We build a modular storage switch whose fabric cards are cooled from the rear of the cabinet. We need a fan tray module that a technician can change while the switch runs.

1. Volume: 4,000 a year.
2. Cooling: carry off 3,000 W at no more than 15 K air rise with any one fan stopped. The chassis itself takes 150 Pa at that flow. Air enters the tray from behind and leaves through its face.
3. Bay: three trays stand side by side at 132 mm pitch. Each may cover 610 mm of height and reach 110 mm behind the chassis front. Fixing threads are M3, 114 mm apart across and 590 mm apart in height.
4. Guidance: bay grooves take runners 9 mm wide and 3 mm high, their crests 577 mm apart. Each pair is 80 mm apart below and 50 mm above.
5. Midplane: a floating connector with five power and ten signal contacts meets a plug whose mouth is 98 mm behind the chassis front. Two pointed 6 mm pins, 111 mm apart, flank it and engage first.
6. Power: 48 V, at most 350 W. One faulty fan must not stop the others. The host sets speeds and reads faults over a two-wire bus.
7. Handling: at most 5 kg. Each grip must bear a 150 N pull and leave 30 mm for fingers. In service nothing may stand more than 25 mm ahead of the face. Any moving grip must stay put against 3 N.
8. Safety: no face opening may pass a 4 mm rod. From behind, a finger must not reach a blade while the fans run down. Moulded plastics in the air path must be V-0.
9. Seams to the chassis and to the neighbouring tray must be closed against air and radio noise.
10. Four lamps on the face: fan status, identification, and one for each of two fabric cards.
11. Cost: EUR 260 a unit, with at most EUR 60,000 of tooling.

**Design reasoning**

**Air first**

The heat sets the flow: 3,000 W / (1.2 kg/m³ × 1,005 J/kgK × 15 K) = 0.166 m³/s, so I design for 167 l/s with one fan dead. The 132 mm pitch makes 120 mm the largest standard fan that fits. I choose a 38 mm thick, 48 V fan that gives 260 CFM (123 l/s) free and 900 Pa shut off, at 72 W.

With four fans and one stopped, each of the other three moves 55.7 l/s. On a straight-line fan curve that leaves 900 × (1 − 55.7/122.7) = 490 Pa. I estimate that the tray's own guards, flaps and grilles take 290 Pa, which leaves 200 Pa for a chassis that needs 150. But the fans draw this air 15 K warmer, so 5% thinner and 5% more of it: 448 − 305 leaves only about 143 Pa.

Three fans would be cheaper. With one stopped, each of the other two must move 83.5 l/s, where it makes only 290 Pa, while the tray's losses rise with the square of flow to about 650 Pa. Five fans at 121 mm pitch need 604 mm, and the runners' crests are only 577 mm apart. So it is four, in one column, drawing 4 × 72 = 288 W, or 6 A.

The depth divides into 30 mm for the floor and inlet room, 38 mm of fan and 31 mm of outlet room behind the face. The fans sit high, which leaves 84 mm below them for the controller board and the plug, out of the stream.

**A stopped fan is a hole**

Without a shutter, the running fans pull hot-aisle air back through the dead one. Each fan therefore gets its own louvre frame, so that its inlet is separate from the others.

One pair of flaps per fan would need blades about 55 mm long. Open at 75 degrees they would stand about 56 mm high, in 29 mm of room. Four flaps 25 mm long stand just under 27 mm high. Their pins are upright, so weight does not turn them and the stream need not hold them up. They stop at 75 degrees to the floor, not square to it, so that returning air catches the slanted blades and throws them shut on the inlet guard.

Frames and flaps are moulded, in V-0 PC-ABS and V-0 PP. One frame mould and one flap mould serve all four fans. The frame has no screws: it sits round the fan's standoffs, and a 3 mm foam seal, squeezed to 2 mm under the fan, holds it down and closes the joint.

**The sheet-metal box**

Face and body are 1 mm galvanised steel. Aluminium would be lighter, but steel meets the mass limit and costs less. At 4,000 a year, large stamping dies would use up the tooling money, so both are punched on a turret with cluster tools and then bent.

The face is 131 × 603 mm. Each grille has 648 square holes of 2.4 mm in nine rings, 37 cm² open, with a solid centre in front of the motor. The floor has 240 holes of 5 mm behind each fan, 60 cm² in all, arranged as one band behind each flap.

The body is 128.4 mm wide and slides into the face's flanges with 0.3 mm a side. The wider tops of its end walls lock into slits in the side walls, so there is no welding. Ten M3 screws pass through the flanges into tapped collars in the walls. A standard countersunk head is 1.65 mm high and would pass through the 1 mm flange and the 0.3 mm gap into the wall, so I use a small head, 5 mm across and 1 mm high.

The runners are embossed in the end walls. Two upright slots, 6.4 × 9 mm, take the midplane's pins: the pins set the tray sideways and the runners set its height, so the two do not fight.

**Plugging in live**

The plug stands on the controller board, which stands 20 mm off the floor's outer face. The plug is 19 mm tall, so its mouth ends 1 mm short of that face, and a tray laid on its back does not rest on it. Contact heights are staged: frame earth 17 mm, return 16, 48 V 14.5, signals 13, and two presence contacts 11.5. The last two let the board hold the fans off until everything else has met. Each fan has its own current-limited switching stage, so a shorted motor drops out alone. With no command, the fans run at full speed. This circuit isn't in the model yet, where the boards carry nothing but the plug.

**Handles that get out of the way**

A fixed bar with 30 mm of finger room would stand about 40 mm proud, against the 25 allowed. So the handles fold. The pivots are 15 mm off the face and the bar is 9.5 mm thick, so folded they stand 19.75 mm proud. Raised, they leave 42 mm behind the bar. Four sprung captive M3 screws on the ears stand at most 14 mm proud.

At 150 N in mid-bar, the bending moment is at most 150 × 97/4 = 3,640 N mm on 84 mm³, or 43 MPa, which is modest for 6063-T6. Each leg turns on a 2.5 mm pin through a turned steel post. The 1 mm face cannot carry the posts alone, so a 3 mm steel bracket behind each one ties it to the flange. If one leg takes the whole pull, the bracket sees at most 150 × 16 = 2,400 N mm on 30 mm³ across its screw holes, or 80 MPa. The same width of 1 mm sheet would see nine times that.

A sprung 3 mm ball in each leg drops into a 90 degree seat in the post at both ends of the swing. With about 15 N on each ball, 3.7 mm from the pivot, the bar holds 2 × 15 × 3.7/32 = 3.5 N before friction.

**Seams and lamps**

A 1.5 mm conductive gasket on the right flange is squeezed to 1 mm by the neighbour. On the left wall, a sloped bead just behind the flange lifts the neighbour's gasket over the flange's edge as the trays slide past each other. Two shorter lengths of the same stock close the 1 mm gap between the face and the end walls. The lamps are LEDs on a small board 8 mm behind the front, seen through clear light pipes.

**Order of assembly**

1. Clinch the standoffs into the body. Solder the plug to the controller board and screw the board in.
2. Spring the flaps into the louvre frames. Set in the frames, then the seals, then the fans with four M4 screws each, and plug in the leads.
3. Put springs, balls and posts into the handles and press in the pins.
4. Build up the face in the open: captive screws, lamp windows, handles, brackets, lamp board, end gaskets.
5. Plug in the lamp lead, slide the face over the body and drive the ten side screws. Add the gasket and labels last.

**Check against the brief**

1. Volume: the processes suit 4,000 a year.
2. Cooling: missed by the sum, with 143 Pa left for a chassis that needs 150. Before release, the grilles must be more open or the fans stronger, and the sum redone on the fan maker's curve. It is then to be tested with the upper handle folded, as it rests on my estimate of the tray's losses, and on the dead fan's flaps closing in the backflow.
3. Bay: met. The tray takes 132 mm with its gasket squeezed, 603 mm of height and 99 mm behind the chassis front. Screws are at 114 × 590 mm.
4. Guidance: met. Runners are 9 × 3 mm, 577 mm over the crests, 80 and 50 mm apart.
5. Midplane: met on contacts, five power and ten signal, and on position, with the mouth at 98 mm and the slots 111 mm apart.
6. Power: met at about 290 W. Fault isolation and the bus are to be tested once the circuit is designed.
7. Handling: mass met at 4.4 kg, finger room at 42 mm, projection at 19.75 mm. The 150 N pull is to be tested: bar and brackets have margin, but each screw head bears on only 9.5 mm² of thin flange, about 105 MPa from tightening to 0.6 Nm alone. What the pull adds there must be worked out first. The 3 N hold is to be tested, since 3.5 N is close; if a handle slips, its springs must be stiffer.
8. Safety: met. Face vents are 2.4 mm, the guards behind the fans are 5 mm, and the frames, flaps and rotors are V-0.
9. Seams: missed at the ends, where the side gasket stops 23 mm short and the ears meet the chassis without a gasket, and at the leftmost tray, whose left flange has none towards the chassis. The rest is to be tested, with the face's powder coat masked wherever a gasket must make contact. Before release, conductive strips must close the ears and the leftmost tray's left side, and the side gasket must reach the ears' strips, with the bead lengthened to match. The body must deepen by what the ears' strips add, to keep the plug's mouth at 98 mm. The model still lacks the strips, the longer gasket and bead, and the deeper body.
10. Lamps: four windows are drawn, for fan status, identification and the two fabric cards. The LEDs must still be added to the lamp board.
11. Cost: not costed. The unit and the tooling both need quotes before release, against EUR 260 and EUR 60,000. Turret punching, repeated moulded parts and bought fixings serve it.

I accept two trade-offs. Both handles must be pulled together, because one alone cocks so tall a tray. The upper handle, folded, lies across part of the top grille.

design.py (build123d, millimetres) builds the pieces and their assembly, and ends with product, the parts list, where each made piece names the folder of its shop programs. Its other words: bodies: what moves as one, the first standing still; joins: how the copies of a body hold; joints: a tree, each at 0 in the pose drawn; holds_by: the pair that keeps a setting, or hand, or load; flexible: thin and springy; stops: copies that meet at the end of a range; followers: pushed along until they touch; springs: their two ends; cables: drawn only; order: each copy with the way it comes from, and how far; show: about six seconds of the product at work; stands: false if it is held, hung or bolted down; mounted: what a wall, door or bench holds; hosted: borne by the machine named in part_of; part_of: the larger machine; yearly: how many are made in a year; spec: the ratings, loads, sizes and flows of such a product; tools: tool points with their payload.

FILE: design.py
"""Hot-swap fan tray for a director switch. It stands as in its bay: face at y = 0, lamps at the bottom."""
from math import asin, atan2, cos, degrees, hypot, radians, sin, sqrt, tan

from build123d import *
from build123d.topology import SkipClean


# Sheet
T, BEND_R = 1, 1
BEND = T + BEND_R
EDGE_BREAK = 0.2  # vents are rolled in where the punch enters, outlines are brushed on both sides

# Faceplate
FACE_W, FACE_H, FACE_R = 131, 603, 3
EAR = 15  # from each end to the bend relief
RELIEF_W, RELIEF_L = 1.5, 3
FLANGE = 34
VENT = 2.4  # square holes, their corners drawn sharp
GRILLE_IN, GRILLE_OUT, RING_COUNT, RING_FIRST, RING_MORE = 29, 58, 9, 48, 6
RINGS = [(GRILLE_IN + i * (GRILLE_OUT - GRILLE_IN) / (RING_COUNT - 1), RING_FIRST + i * RING_MORE) for i in range(RING_COUNT)]

# Fans: 120 mm standard, holes on a 105 mm square
FAN, FAN_T, FAN_HOLES, FAN_HOLE_D = 120, 38, 105, 4.4
FAN_BORE, FAN_HUB, FAN_FLANGE, FAN_BLADES, FAN_SHAFT = 116, 52, 5, 7, 4
FAN_FIRST, FAN_PITCH = 161, 121
FAN_ZS = [FAN_FIRST + i * FAN_PITCH for i in range(4)]
FAN_SEATS = [(i * FAN_HOLES / 2, z + j * FAN_HOLES / 2) for z in FAN_ZS for i in (-1, 1) for j in (-1, 1)]
FAN_STANDOFF_D, FAN_STANDOFF_L = 7.1, 30  # clinched in the floor

# Louvres: a frame between floor and fan, held down by a foam seal. Its flaps swing on upright pins, in pairs at two spars:
# they trail open, short of square, and stay so until air runs back through a stopped fan and throws them shut
SEAL_T, SEAL_SQUEEZE, SEAL_W, SEAL_R = 3, 1, 3, 35
LOUVRE_H = FAN_STANDOFF_L - T - (SEAL_T - SEAL_SQUEEZE)
LOUVRE_WALL, LOUVRE_SEAT, DRAFT, SHUT_OFF = 2, 7.7, 1, 3
FLAP_W, FLAP_L, FLAP_T, FLAP_GAP, FLAP_OPEN = 90, 25, 1, 0.5, 75
FLAP_PIN_D, FLAP_PIN_L, FLAP_EYE, FLAP_AXIS, END_PLAY = 2, 5, 2.4, 2.5, 0.3
SPAR_H, BEARING, NOSE_AT, NOSE_W = 11, (10.5, 6.5, 5.2), 6.5, 8
FLAP_OFF = (LOUVRE_WALL + FLAP_PIN_D) / 2 + FLAP_GAP  # from the spar's middle to the pivot
SPAR_X = FLAP_OFF + FLAP_L + FLAP_GAP
FLAP_WINDOW, FLAP_GROOVE = (4 * SPAR_X, FLAP_W + 4 * END_PLAY), FLAP_W + 2 * (FLAP_PIN_L + END_PLAY)
FLAP_PIVOTS = [(spar + side * FLAP_OFF, side) for spar in (-SPAR_X, SPAR_X) for side in (-1, 1)]
FLAPS = [(x, z, side) for z in FAN_ZS for x, side in FLAP_PIVOTS]
FLAP_SWING = FLAP_OPEN + degrees(asin(FLAP_AXIS / hypot(FLAP_L, FLAP_T / 2)) - atan2(FLAP_T / 2, FLAP_L))  # until its tip lies on the floor
SPAR_CLEAR = FLAP_PIN_D / 2 + FLAP_GAP + FLAP_AXIS * tan(radians(DRAFT))
NOSE_H = (SPAR_CLEAR * cos(radians(DRAFT)) + NOSE_AT * cos(radians(FLAP_OPEN - DRAFT))) / sin(radians(FLAP_OPEN - DRAFT))  # open, it lies on the spar
PEG_D, PEG_HOLE, PEG_Y = 3, 3.6, 52  # it lets the frame in only with its flaps upright and its lugs on the right
LEAD_D, LUG, LUG_PITCH = 3, (1.8, 12, 2), 50  # the fans' leads are pressed in behind the lugs

# Body: its side walls are free to spring as they enter the face's flanges
DEPTH, BODY_END, NEST_PLAY = 100, 16, 0.3
BODY_W, BODY_L = FACE_W - 2 * (T + NEST_PLAY), FACE_H - 2 * BODY_END
SIDE_H, END_H, CORNER_CUT, CORNER_GAP = 79, 98, 4, 0.3
LAP, SLIT, SIDE_OVER = 6, T + 2 * CORNER_GAP, 2  # the wider top of each end wall locks in slits of the side walls
GUARD_HOLE, GUARD_PITCH, GUARD_COUNT = 5, 6, (4, 15)  # a band of square holes behind each flap
GUARD_XS = [side * x for side in (-1, 1) for x in (12, 44)]
RIB_L, RIB_W, RIB_H, RIB_AT = 74, 3, 3, 53  # guide ribs for the bay's tracks
RIB_X = {-1: 40, 1: 25}  # bottom and top differ, which keys the tray
BEAD_L, BEAD_W, BEAD_H, BEAD_Y = 560, 2, T + NEST_PLAY, FLANGE + 2.8  # it lifts the neighbour's gasket over the left flange's edge
FAN_Y = DEPTH - FAN_STANDOFF_L  # the fans' inlets
COLLAR_H = 1.1  # drawn and tapped M3
M3_CLEAR, M4_CLEAR, WASHER_T = 3.2, 4.5, 0.8

# Captive screws, M3, into the chassis
CAPTIVE_X, CAPTIVE_END, KNOB_D, KNOB_TOP = 57, 6.5, 10.5, 14
RETAINER_D, RETAINER_FOOT, HEAD_D = 9.5, 1.5, 7.4
CAPTIVE_HOLE, CAPTIVE_SHANK, CAPTIVE_TRAVEL, BARREL_D, BARREL_H, LIP = 5.5, 5.59, 4, 7, 7.5, 0.8
CAPTIVE_PITCH, CAPTIVE_FLOAT = 0.5, 0.4
CAPTIVES = [(x, z) for z in (CAPTIVE_END, FACE_H - CAPTIVE_END) for x in (-CAPTIVE_X, CAPTIVE_X)]

# Folding handles
BAR, HANDLE_W, HANDLE_REACH, HANDLE_TAIL = 9.5, 97, 32, 6
HANDLE_R = 14  # a tighter bend would crack the bar
PIVOT_OUT, PIVOT_ZS = 15, (111.5, 570)
POSTS = [(x, z) for z in PIVOT_ZS for x in (-HANDLE_W / 2, HANDLE_W / 2)]
POST_D, POST_FOOT = 12, 2
POST_WAIST, POST_SHOULDER, STUD_D, POCKET_D = 8, 7, 5.8, 6
POST_NECK = POST_SHOULDER + (POST_WAIST - STUD_D) / 2
PIN_D, PIN_L, PIN_EYE = 2.5, 10, 2.7  # the eye passes the crests of the grooved pin
BALL_D, SPRING_BORE = 3, 3.1
DIMPLE_D, DIMPLE_DRILL, DIMPLE_DEPTH = 2.6, 1.5, 0.6  # a drilled spot, countersunk at 90 degrees
SPRING_D, SPRING_WIRE, SPRING_L = 2.8, 0.55, 10.5
POINT = 59  # half the angle of a drill's point
BALL_AT = (STUD_D - DIMPLE_D + BALL_D * sqrt(2)) / 2  # from the pivot
SPRING_AT = BALL_AT + BALL_D / 2
BALL_LIFT = (POCKET_D + BALL_D) / 2 - BALL_AT
TAP_D, TAP_DRILL, TAP_DEPTH, TAP_DRILL_DEPTH = 4, 3.3, 7.7, 8.8  # M4 in the posts

# Handle brackets: each backs a post with its tab, and is screwed to the flange before the face goes on
BRACKET_T, BRACKET_R, BRACKET_W, BRACKET_LEG = 3, 3, 26, 18
BRACKET_BEND, BRACKET_X = BRACKET_T + BRACKET_R, FACE_W / 2 - T
TAB_L, TAB_ANGLE, TAB_R = 23, 65, 4
TAB_HOLE = 4.8  # its play lets the bracket lie against the flange

# Side screws, M3 with a small countersunk head that ends within the flange
SIDE_SCREW_L, SINK_D, SINK_HOLE = 5, 5, 3.6
BRACKET_SCREW_Y, BRACKET_SCREW_PITCH, WALL_SCREW_Y, WALL_SCREW_PITCH = 13, 14, 28, 120
BRACKET_SCREWS = [(BRACKET_SCREW_Y, z + i * BRACKET_SCREW_PITCH / 2) for z in PIVOT_ZS for i in (-1, 1)]
WALL_SCREWS = [(WALL_SCREW_Y, FACE_H / 2 + i * WALL_SCREW_PITCH) for i in range(-2, 3)]

# Lamps
LAMP_Z, LAMP_PITCH, LENS_D, LENS_H = 30, 11.5, 3.6, 1.2
LAMP_XS = [(i - 1.5) * LAMP_PITCH for i in range(4)]
PIPE_D, PIPE_L, PIPE_HOLE = 2.5, 5.5, 2.8
CLIP_D, CLIP_H, CLIP_T, CLIP_BITE = 9.7, 1.3, 0.2, 0.1

# Boards, on self-clinching standoffs
PCB_T, STANDOFF_D, STANDOFF_L, BOARD_STANDOFF_L = 1.6, 4.2, 8, 20
LAMP_BOARD, LAMP_BOARD_Z, LAMP_HOLES = (60, 24), 36, [(-24, 4), (24, 4)]
LAMP_HEADER = (0, 5)
BOARD, BOARD_Z, BOARD_HOLES = (100, 76), 58, [(-31, -29), (-24, 32), (31, -29), (24, 32)]
FAN_HEADERS, LINK_HEADER = [(x, 32) for x in (36, 12, -12, -36)], (27, -18.5)
BOARD_Y = DEPTH - BOARD_STANDOFF_L

# Blind-mate connector, sunk behind the floor. The maker's own midplane leads with two pointed 6 mm pins, and its connector floats
PLUG, PLUG_AT, PLUG_WINDOW = (52, 12, 19), (0, -29), (53, 13)
PLUG_Z = BOARD_Z + PLUG_AT[1]
# x, y, diameter and height of each pin: 48 V, return, frame earth; signals, the two presence pins shortest; two board locks
PLUG_PINS = ([(5 * i - 18, 0, 1.6, top) for i, top in enumerate((14.5, 14.5, 16, 16, 17))]
             + [(8 + 2.54 * (i // 2), 2.54 * (i % 2 - 0.5), 0.6, 11.5 if i < 2 else 13) for i in range(10)] + [(x, 0, 2, 3) for x in (-23.5, 23.5)])
PIN_PLAY = 0.3
GUIDE_SLOT = (9, 6.4)  # upright: the pins set the tray sideways, the ribs in height
GUIDES = [(x, PLUG_Z) for x in (-55.5, 55.5)]

# Gaskets and labels
GASKET_T, GASKET_END = 1.5, 23  # squeezed by a third by a neighbour 1 mm away
GASKET_W, GASKET_Y = 6, 6
END_GASKET_L = 126  # between the face and each end wall
FILM = 0.2
WARNING_D = 54
SERIAL, SERIAL_R, SERIAL_AT = (32, 8), 3.5, (14, 55)
LEGEND, LEGEND_R, LEGEND_Z, LEGEND_HOLE = (58.5, 25), 3, 34, 4

UP = (Align.CENTER, Align.CENTER, Align.MIN)
DOWN = (Align.CENTER, Align.CENTER, Align.MAX)


def wall(height, length):
    """A bend and its wall, length along y: it leaves the sheet (z = 0 to T) at x = 0 and rises."""
    with BuildPart() as part:
        with BuildSketch(Plane.XZ):
            with Locations((0, BEND)):
                Circle(BEND)
                Circle(BEND_R, mode=Mode.SUBTRACT)
            Rectangle(BEND, BEND, align=Align.MIN, mode=Mode.INTERSECT)
            with Locations((BEND_R, BEND)):
                Rectangle(T, height - BEND, align=Align.MIN)
        extrude(amount=length / 2, both=True)
    return part.part


def cut_edges(sheet):
    """The edges of a sheet's cut faces, which are its narrow ones, but for those across its thickness."""
    cut = sheet.faces().filter_by(lambda face: 2 * face.area < T * face.outer_wire().length)
    return cut.edges().filter_by(lambda edge: abs(edge.length - T) > 1e-4)


def rib(length, width, height):
    with BuildPart() as part:
        with BuildSketch():
            SlotOverall(length + 2 * height, width + 2 * height, rotation=90)
        extrude(amount=height, taper=45)
    return part.part


def drill_point(d):
    return d / 2 / tan(radians(POINT))


def tapped_hole():
    """Half the section of the blind M4 hole, from the point to the mouth."""
    return [(0, TAP_DRILL_DEPTH + drill_point(TAP_DRILL)), (TAP_DRILL / 2, TAP_DRILL_DEPTH),
            (TAP_DRILL / 2, TAP_DEPTH), (TAP_D / 2, TAP_DEPTH), (TAP_D / 2, 0)]


def with_grilles(sheet, outline, size, places, outside):
    """The sheet with a field of square holes at each fan, their edges broken at z = outside. One hole is a tile, whose walls are patterned between two skins."""
    blank = Solid.extrude(Face(outline), (0, 0, T))
    with BuildPart() as opened:
        add(sheet)
        with Locations([(0, z) for z in FAN_ZS]):
            add(blank, mode=Mode.SUBTRACT)
    with BuildPart() as tile:
        Box(2 * size, 2 * size, T, align=UP)
        Box(size, size, T, align=UP, mode=Mode.SUBTRACT)
        chamfer(tile.faces().sort_by_distance((0, 0, 2 * outside - T / 2)).filter_by(Plane.XY)[0].inner_wires()[0].edges(), EDGE_BREAK)
    walls = [face for face in tile.faces() if face.area < size * T]
    skins = [Face(Pos(Z=face.center().Z) * outline, [place * face.inner_wires()[0] for place in places]) for face in tile.faces().filter_by(Plane.XY)]
    rim = blank.faces().sort_by(Axis.Z)[1:-1]
    field = Solid(Shell([*skins, *rim, *[place * face for place in places for face in walls]]))
    with SkipClean():
        return opened.solid().fuse(*[Pos(0, z) * field for z in FAN_ZS], glue=True)


def make_faceplate():
    """Origin on the back of the face, at its lower edge; the front is z = T."""
    with BuildPart() as part:
        with BuildSketch():
            with Locations((0, FACE_H / 2)):
                RectangleRounded(FACE_W, FACE_H, FACE_R)
                with GridLocations(FACE_W, 0, 2, 1):
                    Rectangle(2 * BEND, FACE_H - 2 * EAR, mode=Mode.SUBTRACT)
                with GridLocations(FACE_W, FACE_H - 2 * EAR, 2, 2):
                    SlotOverall(2 * RELIEF_L, RELIEF_W, mode=Mode.SUBTRACT)
        extrude(amount=T)
        with Locations(Location((0, FACE_H / 2, T), (180, 0, 0))), PolarLocations(FACE_W / 2 - BEND, 2):
            add(wall(FLANGE, FACE_H - 2 * EAR - RELIEF_W))
        chamfer(cut_edges(part), EDGE_BREAK)
        for d, places in face_holes():
            with Locations(places):
                Hole(d / 2)
        with Locations([Location((side * FACE_W / 2, z, T - y), (0, 90 * side, 0)) for side in (-1, 1) for y, z in BRACKET_SCREWS + WALL_SCREWS]):
            CounterSinkHole(SINK_HOLE / 2, SINK_D / 2, 2 * T, 90)
    return with_grilles(part.part, Wire.make_circle(FAN / 2), VENT, [place for r, n in RINGS for place in PolarLocations(r, n, 90)], T)


def face_holes():
    return [(CAPTIVE_HOLE, CAPTIVES), (M4_CLEAR, POSTS), (PIPE_HOLE, [(x, LAMP_Z) for x in LAMP_XS]),
            (STANDOFF_D, [(x, LAMP_BOARD_Z + y) for x, y in LAMP_HOLES])]


def floor_holes():
    return [(STANDOFF_D, [(x, BOARD_Z + y) for x, y in BOARD_HOLES]), (FAN_STANDOFF_D, FAN_SEATS), (PEG_HOLE, [(0, z + PEG_Y) for z in FAN_ZS])]


def make_body():
    """Origin on the outside of the floor, level with the face's lower edge; the walls rise along z."""
    with BuildPart() as end_wall:
        add(wall(END_H, BODY_W))
        fillet(end_wall.edges().filter_by(Axis.X).group_by(Axis.Z)[-1], FACE_R)
        with GridLocations(0, BODY_W, 1, 2):
            Box(2 * BEND, 2 * (T + CORNER_GAP), SIDE_H - LAP, align=UP, mode=Mode.SUBTRACT)
    with BuildPart() as side_wall:
        add(wall(SIDE_H, BODY_L + 2 * SIDE_OVER))
        with Locations((0, 0, SIDE_H)), GridLocations(0, BODY_L - T, 1, 2):
            Box(2 * BEND, SLIT, LAP + CORNER_GAP, align=DOWN, mode=Mode.SUBTRACT)
    with BuildPart() as part:
        with Locations((0, FACE_H / 2)):
            Box(BODY_W - 2 * BEND, BODY_L - 2 * BEND, T, align=UP)
            with PolarLocations(BODY_W / 2 - BEND, 2):
                add(side_wall.part)
            with PolarLocations(BODY_L / 2 - BEND, 2, 90):
                add(end_wall.part)
            with GridLocations(BODY_W, BODY_L, 2, 2):
                Box(2 * CORNER_CUT, 2 * CORNER_CUT, 2 * CORNER_CUT, mode=Mode.SUBTRACT)
        with BuildSketch():
            with Locations((0, PLUG_Z)):
                RectangleRounded(*PLUG_WINDOW, T)
            with Locations(GUIDES):
                SlotOverall(*GUIDE_SLOT, rotation=90)
        extrude(amount=T, mode=Mode.SUBTRACT)
        chamfer(cut_edges(part), EDGE_BREAK)
        with Locations([Location((side * BODY_W / 2, z, DEPTH - y), (0, -90 * side, 0)) for side in (-1, 1) for y, z in WALL_SCREWS]):
            Cylinder((3 + T) / 2, T + COLLAR_H, align=UP)
            Cylinder(3 / 2, T + COLLAR_H, align=UP, mode=Mode.SUBTRACT)  # M3
        for inward, mode in ((0, Mode.ADD), (T, Mode.SUBTRACT)):
            with Locations([Location((side * x, FACE_H / 2 + end * (BODY_L / 2 - inward), RIB_AT), (-90 * end, 0, 0))
                            for end, x in RIB_X.items() for side in (-1, 1)]):
                add(rib(RIB_L, RIB_W, RIB_H), mode=mode)
            with Locations(Location((inward - BODY_W / 2, FACE_H / 2, DEPTH - BEAD_Y), (0, -90, 0))):
                add(rib(BEAD_L, BEAD_W, BEAD_H), mode=mode)
        for d, places in floor_holes():
            with Locations(places):
                Hole(d / 2, T)
    guard = [Pos(x, 0) * place for x in GUARD_XS for place in GridLocations(GUARD_PITCH, GUARD_PITCH, *GUARD_COUNT)]
    return with_grilles(part.part, Wire.make_rect(FAN - 2, FLAP_W + 2), GUARD_HOLE, guard, 0)


def louvre_cup(inset):
    """The frame's outside, or with its wall as the inset, the room in it."""
    with BuildPart() as part:
        with BuildSketch(Plane.XY.offset(LOUVRE_H)):
            RectangleRounded(FAN - 2 * inset, FAN - 2 * inset, (FAN - FAN_HOLES) / 2 - inset)
        extrude(amount=inset - LOUVRE_H, taper=DRAFT)
        fillet(part.edges().group_by(Axis.Z)[0], LOUVRE_WALL / 2)
    return part.part


def louvre_hollow():
    """The room in the frame, less bearings and spars; the window, a seat for each standoff, and a cradle under each flap's pin."""
    with BuildPart() as part:
        add(louvre_cup(LOUVRE_WALL))
        with BuildSketch():
            with GridLocations(2 * SPAR_X, 0, 2, 1):
                RectangleRounded(BEARING[0], FLAP_WINDOW[1] + 2 * BEARING[1], LOUVRE_WALL)
        extrude(amount=BEARING[2], taper=DRAFT, mode=Mode.SUBTRACT)
        fillet(part.faces().sort_by(Axis.Z)[0].inner_wires().edges(), LOUVRE_WALL / 2)
        with BuildSketch(Plane.XY.offset(BEARING[2])):
            RectangleRounded(*FLAP_WINDOW, FLAP_GAP)
        extrude(amount=-BEARING[2], taper=DRAFT)
        with BuildSketch():
            with GridLocations(2 * SPAR_X, 0, 2, 1):
                Rectangle(LOUVRE_WALL, FLAP_GROOVE)
        extrude(amount=SPAR_H, taper=DRAFT, mode=Mode.SUBTRACT)
        with GridLocations(FAN_HOLES, FAN_HOLES, 2, 2):
            Cylinder(LOUVRE_SEAT / 2, 2 * LOUVRE_WALL, align=UP)
        add(pin_grooves(1))
    return part.part


def pin_grooves(way):
    """Each eye is two halves side by side: inside, a cradle that is open to the fan (1); outside, an arch that is open to the floor (-1)."""
    meet = (FLAP_WINDOW[1] + FLAP_GROOVE) / 4
    with BuildPart() as part:
        with BuildSketch(Plane.XZ):
            with Locations([(x, FLAP_AXIS + way * BEARING[2] / 2) for x, _ in FLAP_PIVOTS]):
                SlotCenterToCenter(BEARING[2], FLAP_EYE, rotation=90)
        extrude(amount=FLAP_GROOVE / 2, both=True)
        with BuildSketch(Plane.XY.offset(-BEARING[2])):
            Rectangle(FAN, 2 * meet)
        extrude(amount=4 * BEARING[2], taper=-SHUT_OFF, mode=Mode.INTERSECT if way > 0 else Mode.SUBTRACT)
    return part.part


def make_louvre_frame():
    """It lies on the floor, z = 0, round the fan's standoffs."""
    with BuildPart() as part:
        add(louvre_cup(0))
        add(louvre_hollow(), mode=Mode.SUBTRACT)
        add(pin_grooves(-1), mode=Mode.SUBTRACT)
        with Locations((FAN / 2, 0, LOUVRE_H)), GridLocations(0, LUG_PITCH, 1, 2):
            Box(*LUG, align=DOWN)
        with Locations((-FAN / 2, 0, LOUVRE_H)):  # a tab that keeps the gate's scar off the seal
            Box(*LUG, align=DOWN)
        with Locations((0, PEG_Y)):
            Cylinder(PEG_D / 2, T, align=DOWN)
    return part.part


def make_flap():
    """Origin on the pivot axis, y; the blade reaches along x. It is bowed to spring its pins into the frame's eyes."""
    with BuildPart() as part:
        Box(FLAP_L, FLAP_W, FLAP_T, align=(Align.MIN, Align.CENTER, Align.CENTER))
        Cylinder(FLAP_PIN_D / 2, FLAP_W + 2 * FLAP_PIN_L, rotation=(90, 0, 0))
        with Locations((NOSE_AT, 0)):
            Box(FLAP_T, NOSE_W, NOSE_H, align=(Align.MIN, Align.CENTER, Align.MIN))
    return part.part


def make_louvre_seal():
    with BuildPart() as part:
        with BuildSketch():
            RectangleRounded(FAN, FAN, (FAN - FAN_HOLES) / 2)
            RectangleRounded(FAN - 2 * SEAL_W, FAN - 2 * SEAL_W, SEAL_R, mode=Mode.SUBTRACT)
            with GridLocations(FAN_HOLES, FAN_HOLES, 2, 2):
                Circle(LOUVRE_SEAT / 2, mode=Mode.SUBTRACT)
        extrude(amount=SEAL_T)
    return part.part


def make_handle():
    """Origin on the pivot axis; the legs hang along -y, their pockets open toward -z."""
    half = HANDLE_W / 2
    with BuildPart() as part:
        with BuildLine() as path:
            FilletPolyline((-half, HANDLE_TAIL), (-half, -HANDLE_REACH), (half, -HANDLE_REACH), (half, HANDLE_TAIL), radius=HANDLE_R)
        with BuildSketch(Plane.XZ.offset(-HANDLE_TAIL)):
            with Locations((-half, 0)):
                Circle(BAR / 2)
        sweep(path=path.line)
        with GridLocations(HANDLE_W, 0, 2, 1):  # pocket and spring hole
            Sphere(POCKET_D / 2, rotation=(0, 90, 0), mode=Mode.SUBTRACT)
            Cylinder(POCKET_D / 2, BAR, align=DOWN, mode=Mode.SUBTRACT)
            Cylinder(POCKET_D / 2, BAR, align=UP, rotation=(-90, 0, 0), mode=Mode.SUBTRACT)
            Box(POCKET_D, BAR, BAR, align=(Align.CENTER, Align.MIN, Align.MAX), mode=Mode.SUBTRACT)
            Cylinder(SPRING_BORE / 2, SPRING_AT + SPRING_L, align=UP, rotation=(90, 0, 0), mode=Mode.SUBTRACT)
        Cylinder(PIN_EYE / 2, HANDLE_W + 2 * BAR, rotation=(0, 90, 0), mode=Mode.SUBTRACT)
    return part.part

def make_handle_post():
    """It stands on z = 0. The dimples take the detent ball: on top when raised, at either side when folded."""
    r = STUD_D / 2
    with BuildPart() as part:
        with BuildSketch(Plane.XZ):
            with BuildLine():
                Polyline((0, PIVOT_OUT + r), *tapped_hole(), (POST_D / 2, 0), (POST_D / 2, POST_FOOT),
                         (POST_WAIST / 2, POST_SHOULDER), (r, POST_NECK), (r, PIVOT_OUT))
                CenterArc((0, PIVOT_OUT), r, 0, 90)
            make_face()
        revolve(axis=Axis.Z)
        with Locations([Location((0, 0, PIVOT_OUT), (tilt, 0, 0)) * Pos(Z=r) for tilt in (-90, 0, 90)]):
            add(turned((0, 0), (DIMPLE_D / 2, 0), (DIMPLE_DRILL / 2, (DIMPLE_DRILL - DIMPLE_D) / 2), (DIMPLE_DRILL / 2, -DIMPLE_DEPTH),
                       (0, -DIMPLE_DEPTH - drill_point(DIMPLE_DRILL))), mode=Mode.SUBTRACT)
        with Locations((0, 0, PIVOT_OUT)):
            Cylinder(PIN_D / 2, POST_D, rotation=(0, 90, 0), mode=Mode.SUBTRACT)
    return part.part


def make_detent_spring():
    with BuildPart() as part:
        Cylinder(SPRING_D / 2, SPRING_L, align=UP)
        Hole(SPRING_D / 2 - SPRING_WIRE)
    return part.part


def make_handle_bracket():
    """Its leg lies against the flange with z = 0, and its tab against the face with x = 0."""
    with BuildPart() as part:
        with BuildSketch() as leg:
            with Locations((BRACKET_BEND, 0)):
                Rectangle(BRACKET_LEG - BRACKET_BEND, BRACKET_W, align=(Align.MIN, Align.CENTER))
            fillet(leg.vertices().group_by(Axis.X)[-1], TAB_R)
            with Locations((BRACKET_SCREW_Y - T, 0)), GridLocations(0, BRACKET_SCREW_PITCH, 1, 2):
                Circle(3 / 2, mode=Mode.SUBTRACT)  # M3
        extrude(amount=BRACKET_T)
        with BuildSketch(Plane.XZ):
            with Locations((BRACKET_BEND, BRACKET_BEND)):
                Circle(BRACKET_BEND)
                Circle(BRACKET_R, mode=Mode.SUBTRACT)
            Rectangle(BRACKET_BEND, BRACKET_BEND, align=Align.MIN, mode=Mode.INTERSECT)
        extrude(amount=BRACKET_W / 2, both=True)
        with BuildSketch(Plane.YZ) as tab:
            with Locations((0, BRACKET_BEND)):
                Trapezoid(BRACKET_W, TAB_L - BRACKET_BEND, TAB_ANGLE, align=(Align.CENTER, Align.MIN))
            fillet(tab.vertices().group_by(Axis.Y)[-1], TAB_R)
            with Locations((0, BRACKET_X - HANDLE_W / 2)):
                Circle(TAB_HOLE / 2, mode=Mode.SUBTRACT)
        extrude(amount=BRACKET_T)
    return part.part


def make_lamp_window():
    """A light pipe: its lens lies on z = 0, its stem passes through the face and takes a push-on clip."""
    with BuildPart() as part:
        with BuildSketch(Plane.XZ):
            with BuildLine():
                Polyline((0, LENS_H), (0, -PIPE_L), (PIPE_D / 2 - 0.15, -PIPE_L), (PIPE_D / 2, -PIPE_L / 2), (PIPE_D / 2, 0), (LENS_D / 2, 0), (LENS_D / 2, LENS_H / 2))
                TangentArc((0, LENS_H), (LENS_D / 2, LENS_H / 2), tangent=(1, 0))
            make_face()
        revolve(axis=Axis.Z)
    return part.part


def bare_board(size, holes):
    with BuildPart() as part:
        with BuildSketch():
            Rectangle(*size)
            for x, y, d in holes:
                with Locations((x, y)):
                    Circle(d / 2, mode=Mode.SUBTRACT)
        extrude(amount=PCB_T)
    return part.part


def make_controller_board():
    return bare_board(BOARD, [(x, y, M3_CLEAR) for x, y in BOARD_HOLES]
                      + [(PLUG_AT[0] + x, PLUG_AT[1] - y, d + PIN_PLAY) for x, y, d, _ in PLUG_PINS])


def make_lamp_board():
    return bare_board(LAMP_BOARD, [(x, y, M3_CLEAR) for x, y in LAMP_HOLES])


def make_gasket(length=FACE_H - 2 * GASKET_END):
    with BuildPart() as part:
        with BuildSketch():
            RectangleRounded(GASKET_T, GASKET_W, GASKET_T / 3)
        extrude(amount=length)
    return part.part


def make_end_gasket():
    return make_gasket(END_GASKET_L)


def make_warning_label():
    with BuildPart() as part:
        Cylinder(WARNING_D / 2, FILM, align=UP)
    return part.part


def make_serial_label():
    with BuildPart() as part:
        with BuildSketch():
            RectangleRounded(*SERIAL, SERIAL_R)
        extrude(amount=FILM)
    return part.part


def make_lamp_legend():
    with BuildPart() as part:
        with BuildSketch():
            RectangleRounded(*LEGEND, LEGEND_R)
            with Locations([(x, LAMP_Z - LEGEND_Z) for x in LAMP_XS]):
                Circle(LEGEND_HOLE / 2, mode=Mode.SUBTRACT)
        extrude(amount=FILM)
    return part.part


# Bought parts

def make_fan_frame():
    """Inlet on z = 0; the motor hangs on struts at the outlet."""
    with BuildPart() as part:
        with BuildSketch(Plane.XY, Plane.XY.offset(FAN_T - FAN_FLANGE)):
            RectangleRounded(FAN, FAN, (FAN - FAN_HOLES) / 2)
        extrude(amount=FAN_FLANGE)
        Cylinder(FAN / 2 - 0.2, FAN_T, align=UP)
        with GridLocations(FAN_HOLES, FAN_HOLES, 2, 2):
            Cylinder(FAN_HOLE_D, FAN_T, align=UP)
            Hole(FAN_HOLE_D / 2)
        Hole(FAN_BORE / 2)
        with BuildSketch(Plane.XY.offset(FAN_T)):
            Circle(FAN_HUB / 2)
            with PolarLocations((FAN_HUB + FAN_BORE) / 4, 4):
                Rectangle((FAN_BORE - FAN_HUB) / 2 + 2, 4)
        extrude(amount=-FAN_FLANGE)
        with Locations((0, 0, 2 * FAN_FLANGE)):
            Cylinder(FAN_HUB / 2 - 5, FAN_T - 3 * FAN_FLANGE, align=UP)
            Cylinder(FAN_SHAFT / 2 + 0.03, FAN_T - 3 * FAN_FLANGE, align=UP, mode=Mode.SUBTRACT)
    return part.part


def make_fan_rotor():
    low, high = 3, FAN_T - FAN_FLANGE - 1
    with BuildPart() as blade:
        for radius, chord, pitch in ((FAN_HUB / 2 - 3, 30, 55), (FAN_BORE / 2, 46, 33)):
            with BuildSketch(Plane.YZ.offset(radius)):
                with Locations((0, (low + high) / 2)):
                    Rectangle(chord, 1.6, rotation=-pitch)
        loft()
        Cylinder(FAN_BORE / 2 - 1, FAN_T, align=UP, mode=Mode.INTERSECT)
    with BuildPart() as part:
        with Locations((0, 0, low)):
            Cylinder(FAN_HUB / 2, high - low, align=UP)
        fillet(part.edges().sort_by(Axis.Z)[0], 3)
        with PolarLocations(0, FAN_BLADES):
            add(blade.part)
        with Locations((0, 0, 2 * FAN_FLANGE - 0.2)):
            Cylinder(FAN_HUB / 2 - 4, FAN_T, align=UP, mode=Mode.SUBTRACT)
            Cylinder(FAN_SHAFT / 2, FAN_T - 3 * FAN_FLANGE, align=UP)
    return part.part


def turned(*outline):
    with BuildPart() as part:
        with BuildSketch(Plane.XZ):
            Polygon(*outline, align=None)
        revolve(axis=Axis.Z)
    return part.part


def cross_recess(part, top, width):
    with BuildPart() as recessed:
        add(part)
        with BuildSketch(Plane.XZ, Plane.YZ):
            Polygon((-width / 2, top), (-width / 8, top - 0.4 * width), (width / 8, top - 0.4 * width), (width / 2, top), align=None)
        extrude(amount=width / 10, both=True, mode=Mode.SUBTRACT)
    return recessed.part


def make_screw_retainer():
    """Its knurled shank is clinched into the face; the lip keeps the knob on."""
    bore, shank, foot, barrel = 1.5 + CAPTIVE_FLOAT, CAPTIVE_SHANK / 2, RETAINER_D / 2, BARREL_D / 2
    return turned((bore, -T), (shank, -T), (shank, 0), (foot, 0), (foot, RETAINER_FOOT), (barrel, RETAINER_FOOT),
                  (barrel, BARREL_H - 1), (barrel + LIP, BARREL_H - 1), (barrel + LIP, BARREL_H), (bore, BARREL_H))


def make_captive_screw():
    """Screw and knob, as the spring inside holds them out."""
    r, inside, skirt, roof = KNOB_D / 2, BARREL_D / 2 + CAPTIVE_FLOAT, RETAINER_FOOT + CAPTIVE_TRAVEL, BARREL_H + CAPTIVE_TRAVEL
    knob = turned((0, -T), (1.2, -T), (1.5, 0.3 - T), (1.5, roof), (inside + LIP, roof), (inside + LIP, BARREL_H - 1), (inside, BARREL_H - 1),
                  (inside, skirt), (r, skirt), (r, KNOB_TOP - 1), (r - 0.5, KNOB_TOP - 0.5), (HEAD_D / 2, KNOB_TOP - 0.5), (HEAD_D / 2 - 0.7, KNOB_TOP), (0, KNOB_TOP))
    return cross_recess(knob, KNOB_TOP, 5)


def make_connector():
    """It stands on the board, z = 0; a funnel at the mouth gathers its mate."""
    length, width, height = PLUG
    with BuildPart() as part:
        Box(*PLUG, align=UP)
        with Locations((0, 0, height)):
            Box(length - 4, width - 4, 12, align=DOWN, mode=Mode.SUBTRACT)
        chamfer(part.faces().sort_by(Axis.Z)[-1].inner_wires()[0].edges(), 1.5)
        for x, y, d, top in PLUG_PINS:
            with Locations((x, y, top)):
                Cylinder(d / 2, top + PCB_T + 1, align=DOWN)
    return part.part


def make_pan_screw(d, length):  # ISO 7045
    r, h = {3: (2.8, 2.4), 4: (4, 3.1)}[d]
    return cross_recess(turned((0, -length), (0.38 * d, -length), (d / 2, 0.12 * d - length), (d / 2, 0), (r, 0), (r, 0.45 * h), (0.6 * r, h), (0, h)), h, d)


def make_flat_screw():
    return cross_recess(turned((0, -SIDE_SCREW_L), (1.2, -SIDE_SCREW_L), (1.5, 0.3 - SIDE_SCREW_L), (1.5, 1.5 - SINK_D / 2), (SINK_D / 2, 0), (0, 0)), 0, 2.8)


def make_window_clip():
    bore, rim = (PIPE_D - CLIP_BITE) / 2, CLIP_D / 2  # the teeth that bite into the stem are drawn as one rim
    return turned((bore, CLIP_H), (bore, CLIP_H - CLIP_T), (rim - 1.3, 0), (rim, 0), (rim, CLIP_T), (rim - 1.3, CLIP_T))


def make_ring(bore, outside, height):
    return turned((bore / 2, 0), (outside / 2, 0), (outside / 2, height), (bore / 2, height))


def make_pivot_pin():  # ISO 8742
    r = PIN_D / 2  # three grooves raise crests to 2.65 on its middle third; it is drawn plain
    return turned((0, 0), (r - 0.25, 0), (r, 0.25), (r, PIN_L - 0.25), (r - 0.25, PIN_L), (0, PIN_L))


def front(x, y, z):
    """A place whose own z points out of the face."""
    return Location((x, y, z), (90, 0, 0))


def rear(x, y, z):
    """A place whose own z points into the chassis."""
    return Location((x, y, z), (-90, 0, 0))


if __name__ == "__main__":
    frame, rotor, handle, post = make_fan_frame(), make_fan_rotor(), make_handle(), make_handle_post()
    retainer, captive, window, clip = make_screw_retainer(), make_captive_screw(), make_lamp_window(), make_window_clip()
    pin, ball, spring, warning = make_pivot_pin(), Sphere(BALL_D / 2), make_detent_spring(), make_warning_label()
    fan_screw, post_screw, board_screw, side_screw = make_pan_screw(4, 45), make_pan_screw(4, 10), make_pan_screw(3, 6), make_flat_screw()
    standoff, board_standoff = make_ring(3, STANDOFF_D, STANDOFF_L), make_ring(3, STANDOFF_D, BOARD_STANDOFF_L)
    fan_standoff, washer = make_ring(4, FAN_STANDOFF_D, FAN_STANDOFF_L), make_ring(4.3, 9, WASHER_T)
    bracket, louvre, flap, seal, end_gasket = make_handle_bracket(), make_louvre_frame(), make_flap(), make_louvre_seal(), make_end_gasket()
    assembly = Compound(children=[
        front(0, T, 0) * make_faceplate(),  # Faceplate-1
        front(0, DEPTH, 0) * make_body(),  # Body-1
        *[front(x, DEPTH, z) * fan_standoff for x, z in FAN_SEATS],  # Fan standoff
        *[front(0, DEPTH - T, z) * louvre for z in FAN_ZS],  # Louvre frame
        *[front(x, DEPTH - T - FLAP_AXIS, z) * Rot(Z=90 - 90 * side) * Rot(Y=-FLAP_OPEN) * flap for x, z, side in FLAPS],  # Flap
        *[front(0, FAN_Y + SEAL_T, z) * seal for z in FAN_ZS],  # Louvre seal
        *[front(0, FAN_Y, z) * frame for z in FAN_ZS],  # Fan frame
        *[front(0, FAN_Y, z) * rotor for z in FAN_ZS],  # Fan rotor
        *[front(x, FAN_Y - FAN_T, z) * fan_screw for x, z in FAN_SEATS],  # Fan screw
        *[front(0, -PIVOT_OUT, z) * handle for z in PIVOT_ZS],  # Handle
        *[front(x, 0, z) * post for x, z in POSTS],  # Handle post
        *[Location((x - PIN_L / 2, -PIVOT_OUT, z), (0, 90, 0)) * pin for x, z in POSTS],  # Pivot pin
        *[Location((x, -PIVOT_OUT, z - BALL_AT)) * ball for x, z in POSTS],  # Detent ball
        *[Location((x, -PIVOT_OUT, z - SPRING_AT - SPRING_L)) * spring for x, z in POSTS],  # Detent spring
        *[Plane((side * BRACKET_X, T, z), (0, 1, 0), (-side, 0, 0)).location * bracket for z in PIVOT_ZS for side in (-1, 1)],  # Handle bracket
        *[rear(x, T + BRACKET_T, z) * washer for x, z in POSTS],  # Washer
        *[rear(x, T + BRACKET_T + WASHER_T, z) * post_screw for x, z in POSTS],  # Post screw
        *[front(x, 0, z) * retainer for x, z in CAPTIVES],  # Screw retainer
        *[front(x, 0, z) * captive for x, z in CAPTIVES],  # Captive screw
        *[front(x, 0, LAMP_Z) * window for x in LAMP_XS],  # Lamp window
        *[rear(x, T, LAMP_Z) * clip for x in LAMP_XS],  # Window clip
        *[front(x, DEPTH, BOARD_Z + y) * board_standoff for x, y in BOARD_HOLES],  # Board standoff
        *[rear(x, 0, LAMP_BOARD_Z + y) * standoff for x, y in LAMP_HOLES],  # Standoff
        front(0, BOARD_Y, BOARD_Z) * make_controller_board(),  # Controller board-1
        front(0, STANDOFF_L + PCB_T, LAMP_BOARD_Z) * make_lamp_board(),  # Lamp board-1
        *[front(x, BOARD_Y - PCB_T, BOARD_Z + y) * board_screw for x, y in BOARD_HOLES],  # Board screw
        *[rear(x, STANDOFF_L + PCB_T, LAMP_BOARD_Z + y) * board_screw for x, y in LAMP_HOLES],  # Board screw
        rear(PLUG_AT[0], BOARD_Y, PLUG_Z) * make_connector(),  # Connector-1
        *[Location((side * FACE_W / 2, y, z), (0, 90 * side, 0)) * side_screw
          for row in (BRACKET_SCREWS, WALL_SCREWS) for side in (-1, 1) for y, z in row],  # Side screw
        Location(((FACE_W + GASKET_T) / 2, GASKET_Y, GASKET_END)) * make_gasket(),  # Gasket-1
        *[Plane((-END_GASKET_L / 2, T + GASKET_T / 2, (FACE_H + end * (BODY_L - T)) / 2), (0, 1, 0), (1, 0, 0)).location * end_gasket
          for end in (-1, 1)],  # End gasket
        *[front(0, 0, z) * warning for z in FAN_ZS[::2]],  # Warning label
        front(SERIAL_AT[0], 0, SERIAL_AT[1]) * make_serial_label(),  # Serial label-1
        front(0, 0, LEGEND_Z) * make_lamp_legend(),  # Lamp legend-1
    ])


def copies(name, *numbers):
    return [f"{name}-{n}" for n in numbers]


def put(names, way, travel):
    return {"put": names, "from": way, "travel": travel}


def fan_lead(i):
    """From the fan's frame back to the floor, down the right wall behind the louvres' lugs, and forward to its header."""
    x, y, z = (FAN + BODY_W - 2 * T) / 4, FAN_Y + 6 + 4 * i, FAN_ZS[i] - FAN / 2
    hx, hy, hz = FAN_HEADERS[i][0], BOARD_Y - 18 - 4 * i, BOARD_Z + FAN_HEADERS[i][1]
    behind_lugs = [([x, y, z - 15], BELOW), ([x, y, FAN_FIRST - LUG_PITCH], BELOW)] if i else []
    way = [([FAN / 2, FAN_Y - FAN_T + FAN_FLANGE, z + 25], [0.3, 1, 0]), ([x, FAN_Y - 20, z + 20], [0, 1, -0.5]), *behind_lugs,
           ([x, hy, hz + 3], [0, -1, -1]), ([hx + 8, hy - 3, hz], LEFT), ([hx, BOARD_Y - PCB_T, hz], BEHIND)]
    return {"d": LEAD_D, "finish": "black rubber", "through": [["frame", at, heading] for at, heading in way]}


FOUR = (1, 2, 3, 4)
SIXTEEN = range(1, 17)
AHEAD, BEHIND, ABOVE, BELOW, LEFT, RIGHT = [0, -1, 0], [0, 1, 0], [0, 0, 1], [0, 0, -1], [-1, 0, 0], [1, 0, 0]
HANDLES = {"lower handle": 1, "upper handle": 2}
LEG_OF = {n: name for name, h in HANDLES.items() for n in (2 * h - 1, 2 * h)}
LABELS = ["Warning label-1", "Warning label-2", "Serial label-1", "Lamp legend-1"]
FAN_UNIT = "fan 120 x 38 48 V 72 W 260 CFM 900 Pa, four wires"
CAPTIVE_UNIT = f"captive panel screw M3, spring-loaded, self-clinching, float {CAPTIVE_FLOAT}"

product = {
    "name": "Hot-swap fan tray for a director switch",
    "yearly": 4000,
    "pieces": {
        "Faceplate": {"folder": "faceplate", "material": "galvanised steel DX51D", "finish": "#b4b5b7 paint"},  # powder coat
        "Body": {"folder": "body", "material": "galvanised steel DX51D", "finish": "zinc steel"},
        "Handle": {"folder": "handle", "material": "aluminium 6063-T6", "finish": "aluminium"},
        "Handle post": {"folder": "handle_post", "material": "free-cutting steel 11SMnPb30", "finish": "nickel"},
        "Detent spring": {"folder": "detent_spring", "material": "stainless steel 304", "finish": "stainless steel"},
        "Handle bracket": {"folder": "handle_bracket", "material": "galvanised steel DX51D", "finish": "zinc steel"},
        "Louvre frame": {"folder": "louvre_frame", "material": "PC-ABS V0", "finish": "black plastic"},
        "Flap": {"folder": "flap", "material": "PP V0", "finish": "black plastic", "flexible": True},
        "Louvre seal": {"folder": "louvre_seal", "material": "foam", "finish": "black rubber"},  # flame-retardant polyurethane
        "Lamp window": {"folder": "lamp_window", "material": "PC", "finish": "clear"},
        "Controller board": {"folder": "controller_board", "material": "FR4", "finish": "green plastic"},
        "Lamp board": {"folder": "lamp_board", "material": "FR4", "finish": "green plastic"},
        "Gasket": {"folder": "gasket", "material": "foam", "finish": "#a8a8a8 plastic"},  # conductive fabric over foam
        "End gasket": {"folder": "end_gasket", "material": "foam", "finish": "#a8a8a8 plastic"},  # conductive fabric over foam
        "Warning label": {"folder": "warning_label", "material": "PET", "finish": "white plastic"},
        "Serial label": {"folder": "serial_label", "material": "PET", "finish": "white plastic"},
        "Lamp legend": {"folder": "lamp_legend", "material": "PET", "finish": "#c2c3c5 plastic"},
        "Fan frame": {"bought": FAN_UNIT, "material": "aluminium A380", "finish": "black paint", "grams": 290},
        "Fan rotor": {"bought": FAN_UNIT, "material": "PBT-GF30 V0", "finish": "black plastic", "grams": 130},
        "Screw retainer": {"bought": CAPTIVE_UNIT, "material": "steel", "finish": "nickel", "grams": 2},
        "Captive screw": {"bought": CAPTIVE_UNIT, "material": "steel", "finish": "nickel", "grams": 4,
                          "threads": [{"male": True, "d": 3, "pitch": CAPTIVE_PITCH, "from": [0, 0, CAPTIVE_TRAVEL], "to": [0, 0, -T]}]},
        "Connector": {"bought": "blind-mate connector, 5 power pins 15 A and 10 signal pins, with board locks", "material": "PBT-GF30 V0",
                      "finish": "black plastic", "grams": 16},
        "Window clip": {"bought": "push-on retaining washer for a 2.5 mm shaft", "material": "spring steel", "finish": "blackened steel",
                        "grams": 0.1, "flexible": True},
        "Side screw": {"bought": "countersunk screw M3 x 5, small head 5 x 1, cross recess, with locking patch", "material": "steel", "finish": "zinc steel",
                       "grams": 0.3, "threads": [{"male": True, "d": 3, "pitch": 0.5, "from": [0, 0, -1], "to": [0, 0, -SIDE_SCREW_L]}]},
        "Post screw": {"bought": "ISO7045 M4x10"},  # with a dry locking patch
        "Board screw": {"bought": "ISO7045 M3x6"},  # with a dry locking patch
        "Fan screw": {"bought": "ISO7045 M4x45"},  # with a dry locking patch
        "Washer": {"bought": "ISO7089 M4"},
        "Standoff": {"bought": "STANDOFF M3x8"},
        "Board standoff": {"bought": "STANDOFF M3x20"},
        "Fan standoff": {"bought": "STANDOFF M4x30"},
        "Pivot pin": {"bought": "grooved pin 2.5 x 10 with centre grooves, ISO 8742", "material": "steel", "finish": "zinc steel", "grams": 0.4},
        "Detent ball": {"bought": "BALL 3"},
    },
    "bodies": {
        "frame": ["Faceplate-1", "Body-1"],
        **{f"rotor {n}": [f"Fan rotor-{n}"] for n in FOUR},
        **{f"flap {n}": [f"Flap-{n}"] for n in SIXTEEN},
        **{name: [f"Handle-{h}", *copies("Detent spring", 2 * h - 1, 2 * h)] for name, h in HANDLES.items()},
        **{f"ball {n}": [f"Detent ball-{n}"] for n in FOUR},
        **{f"screw {n}": [f"Captive screw-{n}"] for n in FOUR},
    },
    "joins": [
        # Standoffs and retainers are clinched: the sheet flows into their undercuts
        *[[name, "Body-1", "press"] for name in copies("Board standoff", *FOUR) + copies("Fan standoff", *SIXTEEN)],
        *[[name, "Faceplate-1", "press"] for name in copies("Standoff", 1, 2) + copies("Screw retainer", *FOUR)],
        *[[f"Window clip-{n}", f"Lamp window-{n}", "clamp"] for n in FOUR],
        *[[f"Pivot pin-{n}", f"Handle post-{n}", "press"] for n in FOUR],
        ["Connector-1", "Controller board-1", "solder"],
        *[[name, "Faceplate-1", "glue"] for name in ("Gasket-1", *copies("End gasket", 1, 2), *LABELS)],
    ],

    "joints": [
        *[{"name": f"fan {n}", "type": "hinge", "on": "frame", "moves": f"rotor {n}", "at": [0, FAN_Y - FAN_T / 2, z], "axis": AHEAD}
          for n, z in enumerate(FAN_ZS, 1)],
        *[{"name": f"flap {n}", "type": "hinge", "on": "frame", "moves": f"flap {n}", "at": [x, DEPTH - T - FLAP_AXIS, z], "axis": [0, 0, side],
           "range": [0, FLAP_SWING], "holds_by": "load"} for n, (x, z, side) in enumerate(FLAPS, 1)],
        # Both legs of a handle have a detent and both meet the stops; the right one is named
        *[{"name": name, "type": "hinge", "on": "frame", "moves": name, "at": [0, -PIVOT_OUT, PIVOT_ZS[h - 1]], "axis": LEFT, "range": [0, 90],
           "holds_by": [f"Detent ball-{2 * h}", f"Handle post-{2 * h}"]} for name, h in HANDLES.items()],
        *[{"name": f"detent {n}", "type": "slide", "on": LEG_OF[n], "moves": f"ball {n}", "at": [x, -PIVOT_OUT, z - BALL_AT], "axis": BELOW,
           "range": [0, BALL_LIFT]} for n, (x, z) in enumerate(POSTS, 1)],
        *[{"name": f"screw {n}", "type": "turn-slide", "on": "frame", "moves": f"screw {n}", "at": [x, 0, z], "axis": BEHIND,
           "range": [0, CAPTIVE_TRAVEL], "hosted": True} for n, (x, z) in enumerate(CAPTIVES, 1)],
    ],
    "stops": [{"joint": name, "at": at, "between": [f"Handle-{h}", f"Handle post-{2 * h}"]} for name, h in HANDLES.items() for at in (0, 90)]
    + [{"joint": f"flap {n}", "at": at, "between": [f"Flap-{n}", stop]}
       for n in SIXTEEN for at, stop in ((0, f"Louvre frame-{(n + 3) // 4}"), (FLAP_SWING, "Body-1"))],
    "followers": [{"joint": f"detent {n}", "between": [f"Detent ball-{n}", f"Handle post-{n}"], "toward": -1} for n in FOUR],
    "springs": [{"copy": f"Detent spring-{n}", "from": [LEG_OF[n], [x, -PIVOT_OUT, z - SPRING_AT - SPRING_L]], "to": [f"ball {n}", [x, -PIVOT_OUT, z - SPRING_AT]]}
                for n, (x, z) in enumerate(POSTS, 1)],
    # Each lead is a sleeved bundle with a plug, four wires to a fan and six to the lamps
    "cables": [fan_lead(i) for i in range(4)] + [{"d": LEAD_D, "finish": "grey plastic", "through": [
        ["frame", [LAMP_HEADER[0], STANDOFF_L + PCB_T, LAMP_BOARD_Z + LAMP_HEADER[1]], BEHIND],
        ["frame", [LAMP_HEADER[0], DEPTH / 3, BOARD_Z], ABOVE], ["frame", [LINK_HEADER[0] / 2, DEPTH / 3, BOARD_Z + 18], RIGHT],
        ["frame", [LINK_HEADER[0], DEPTH / 3, BOARD_Z], BELOW],
        ["frame", [LINK_HEADER[0], BOARD_Y - PCB_T, BOARD_Z + LINK_HEADER[1]], BEHIND]]}],
    "order": [
        {"put": ["Body-1"]},
        put(copies("Board standoff", *FOUR) + copies("Fan standoff", *SIXTEEN), BEHIND, 35),
        {"group": "controller", "steps": [{"put": ["Controller board-1"]}, put(["Connector-1"], BEHIND, 10)]},
        put(["@controller"], AHEAD, 105),
        put(copies("Board screw", *FOUR), AHEAD, 90),
        *[{"group": f"louvre {n}", "steps": [{"put": [f"Louvre frame-{n}"]}, put(copies("Flap", *range(4 * n - 3, 4 * n + 1)), AHEAD, 30)]} for n in FOUR],
        *[put([f"@louvre {n}"], AHEAD, 105) for n in FOUR],
        put(copies("Louvre seal", *FOUR), AHEAD, 80),
        *[put([f"Fan frame-{n}", f"Fan rotor-{n}"], AHEAD, 75) for n in FOUR],
        put(copies("Fan screw", *SIXTEEN), AHEAD, 80),
        *[{"group": name, "steps": [
            {"put": [f"Handle-{h}"]},
            *[put(copies(piece, 2 * h - 1, 2 * h), ABOVE, 25) for piece in ("Detent spring", "Detent ball", "Handle post")],
            put([f"Pivot pin-{2 * h - 1}"], LEFT, 12), put([f"Pivot pin-{2 * h}"], RIGHT, 12)]} for name, h in HANDLES.items()],
        {"group": "face", "steps": [
            {"put": ["Faceplate-1"]},
            put(copies("Standoff", 1, 2), AHEAD, 15),
            *[put([f"Screw retainer-{n}", f"Captive screw-{n}"], AHEAD, 10) for n in FOUR],
            put(copies("Lamp window", *FOUR), AHEAD, 10),
            put(copies("Window clip", *FOUR), BEHIND, 40),
            *[put([f"@{name}"], AHEAD, 10) for name in HANDLES],
            put(copies("Handle bracket", *FOUR), BEHIND, 40),
            put(copies("Side screw", *range(1, 5)), LEFT, 10),
            put(copies("Side screw", *range(5, 9)), RIGHT, 10),
            put(copies("Washer", *FOUR), BEHIND, 40),
            put(copies("Post screw", *FOUR), BEHIND, 45),
            put(["Lamp board-1"], BEHIND, 35),
            put(copies("Board screw", 5, 6), BEHIND, 35),
            put(copies("End gasket", 1, 2), BEHIND, 40)]},
        put(["@face"], AHEAD, 45),
        put(copies("Side screw", *range(9, 14)), LEFT, 10),
        put(copies("Side screw", *range(14, 19)), RIGHT, 10),
        put(["Gasket-1"], RIGHT, 10),
        put(LABELS, AHEAD, 25),
    ],
    "show": [
        {"move": {name: 90 for name in HANDLES}, "seconds": 1},
        {"move": {**{f"screw {n}.slide": CAPTIVE_TRAVEL for n in FOUR}, **{f"screw {n}.turn": 360 * CAPTIVE_TRAVEL / CAPTIVE_PITCH for n in FOUR}},
         "seconds": 1.5},
        {"move": {name: 0 for name in HANDLES}, "seconds": 1},
        {"light": True, "seconds": 0.5},
        {"move": {f"fan {n}": 1440 for n in FOUR}, "seconds": 1.5, "steady": True},
        {"move": {**{f"fan {n}": 2520 for n in (1, 3, 4)}, **{f"flap {n}": FLAP_SWING for n in range(5, 9)}}, "seconds": 1, "steady": True},
    ],
    "stands": False,
    "mounted": ["Body-1"],  # its ribs lie in the chassis's tracks; the ears are unscrewed when the handles pull
    "part_of": "director switch",
    "spec": {
        "size": [FACE_W + GASKET_T, None, FACE_H], "grams": 4400, "volts": 48, "watts": 290,
        "mates": [["Body-1", "fan 120 seat"], ["Fan frame-1", "fan 120"]],
        # All four captive screws release the tray, and both handles pull it; one of each is named
        "swap": {"pull": AHEAD, "grip": "Handle-1", "release": "screw 1", "tools": True, "undo": copies("Captive screw", *FOUR)},
        "air": {"in": BEHIND, "watts": 3000, "rise": 15},
        "loads": [{"on": f"Handle-{h}", "newtons": 150, "way": AHEAD} for h in (1, 2)],
    },
}
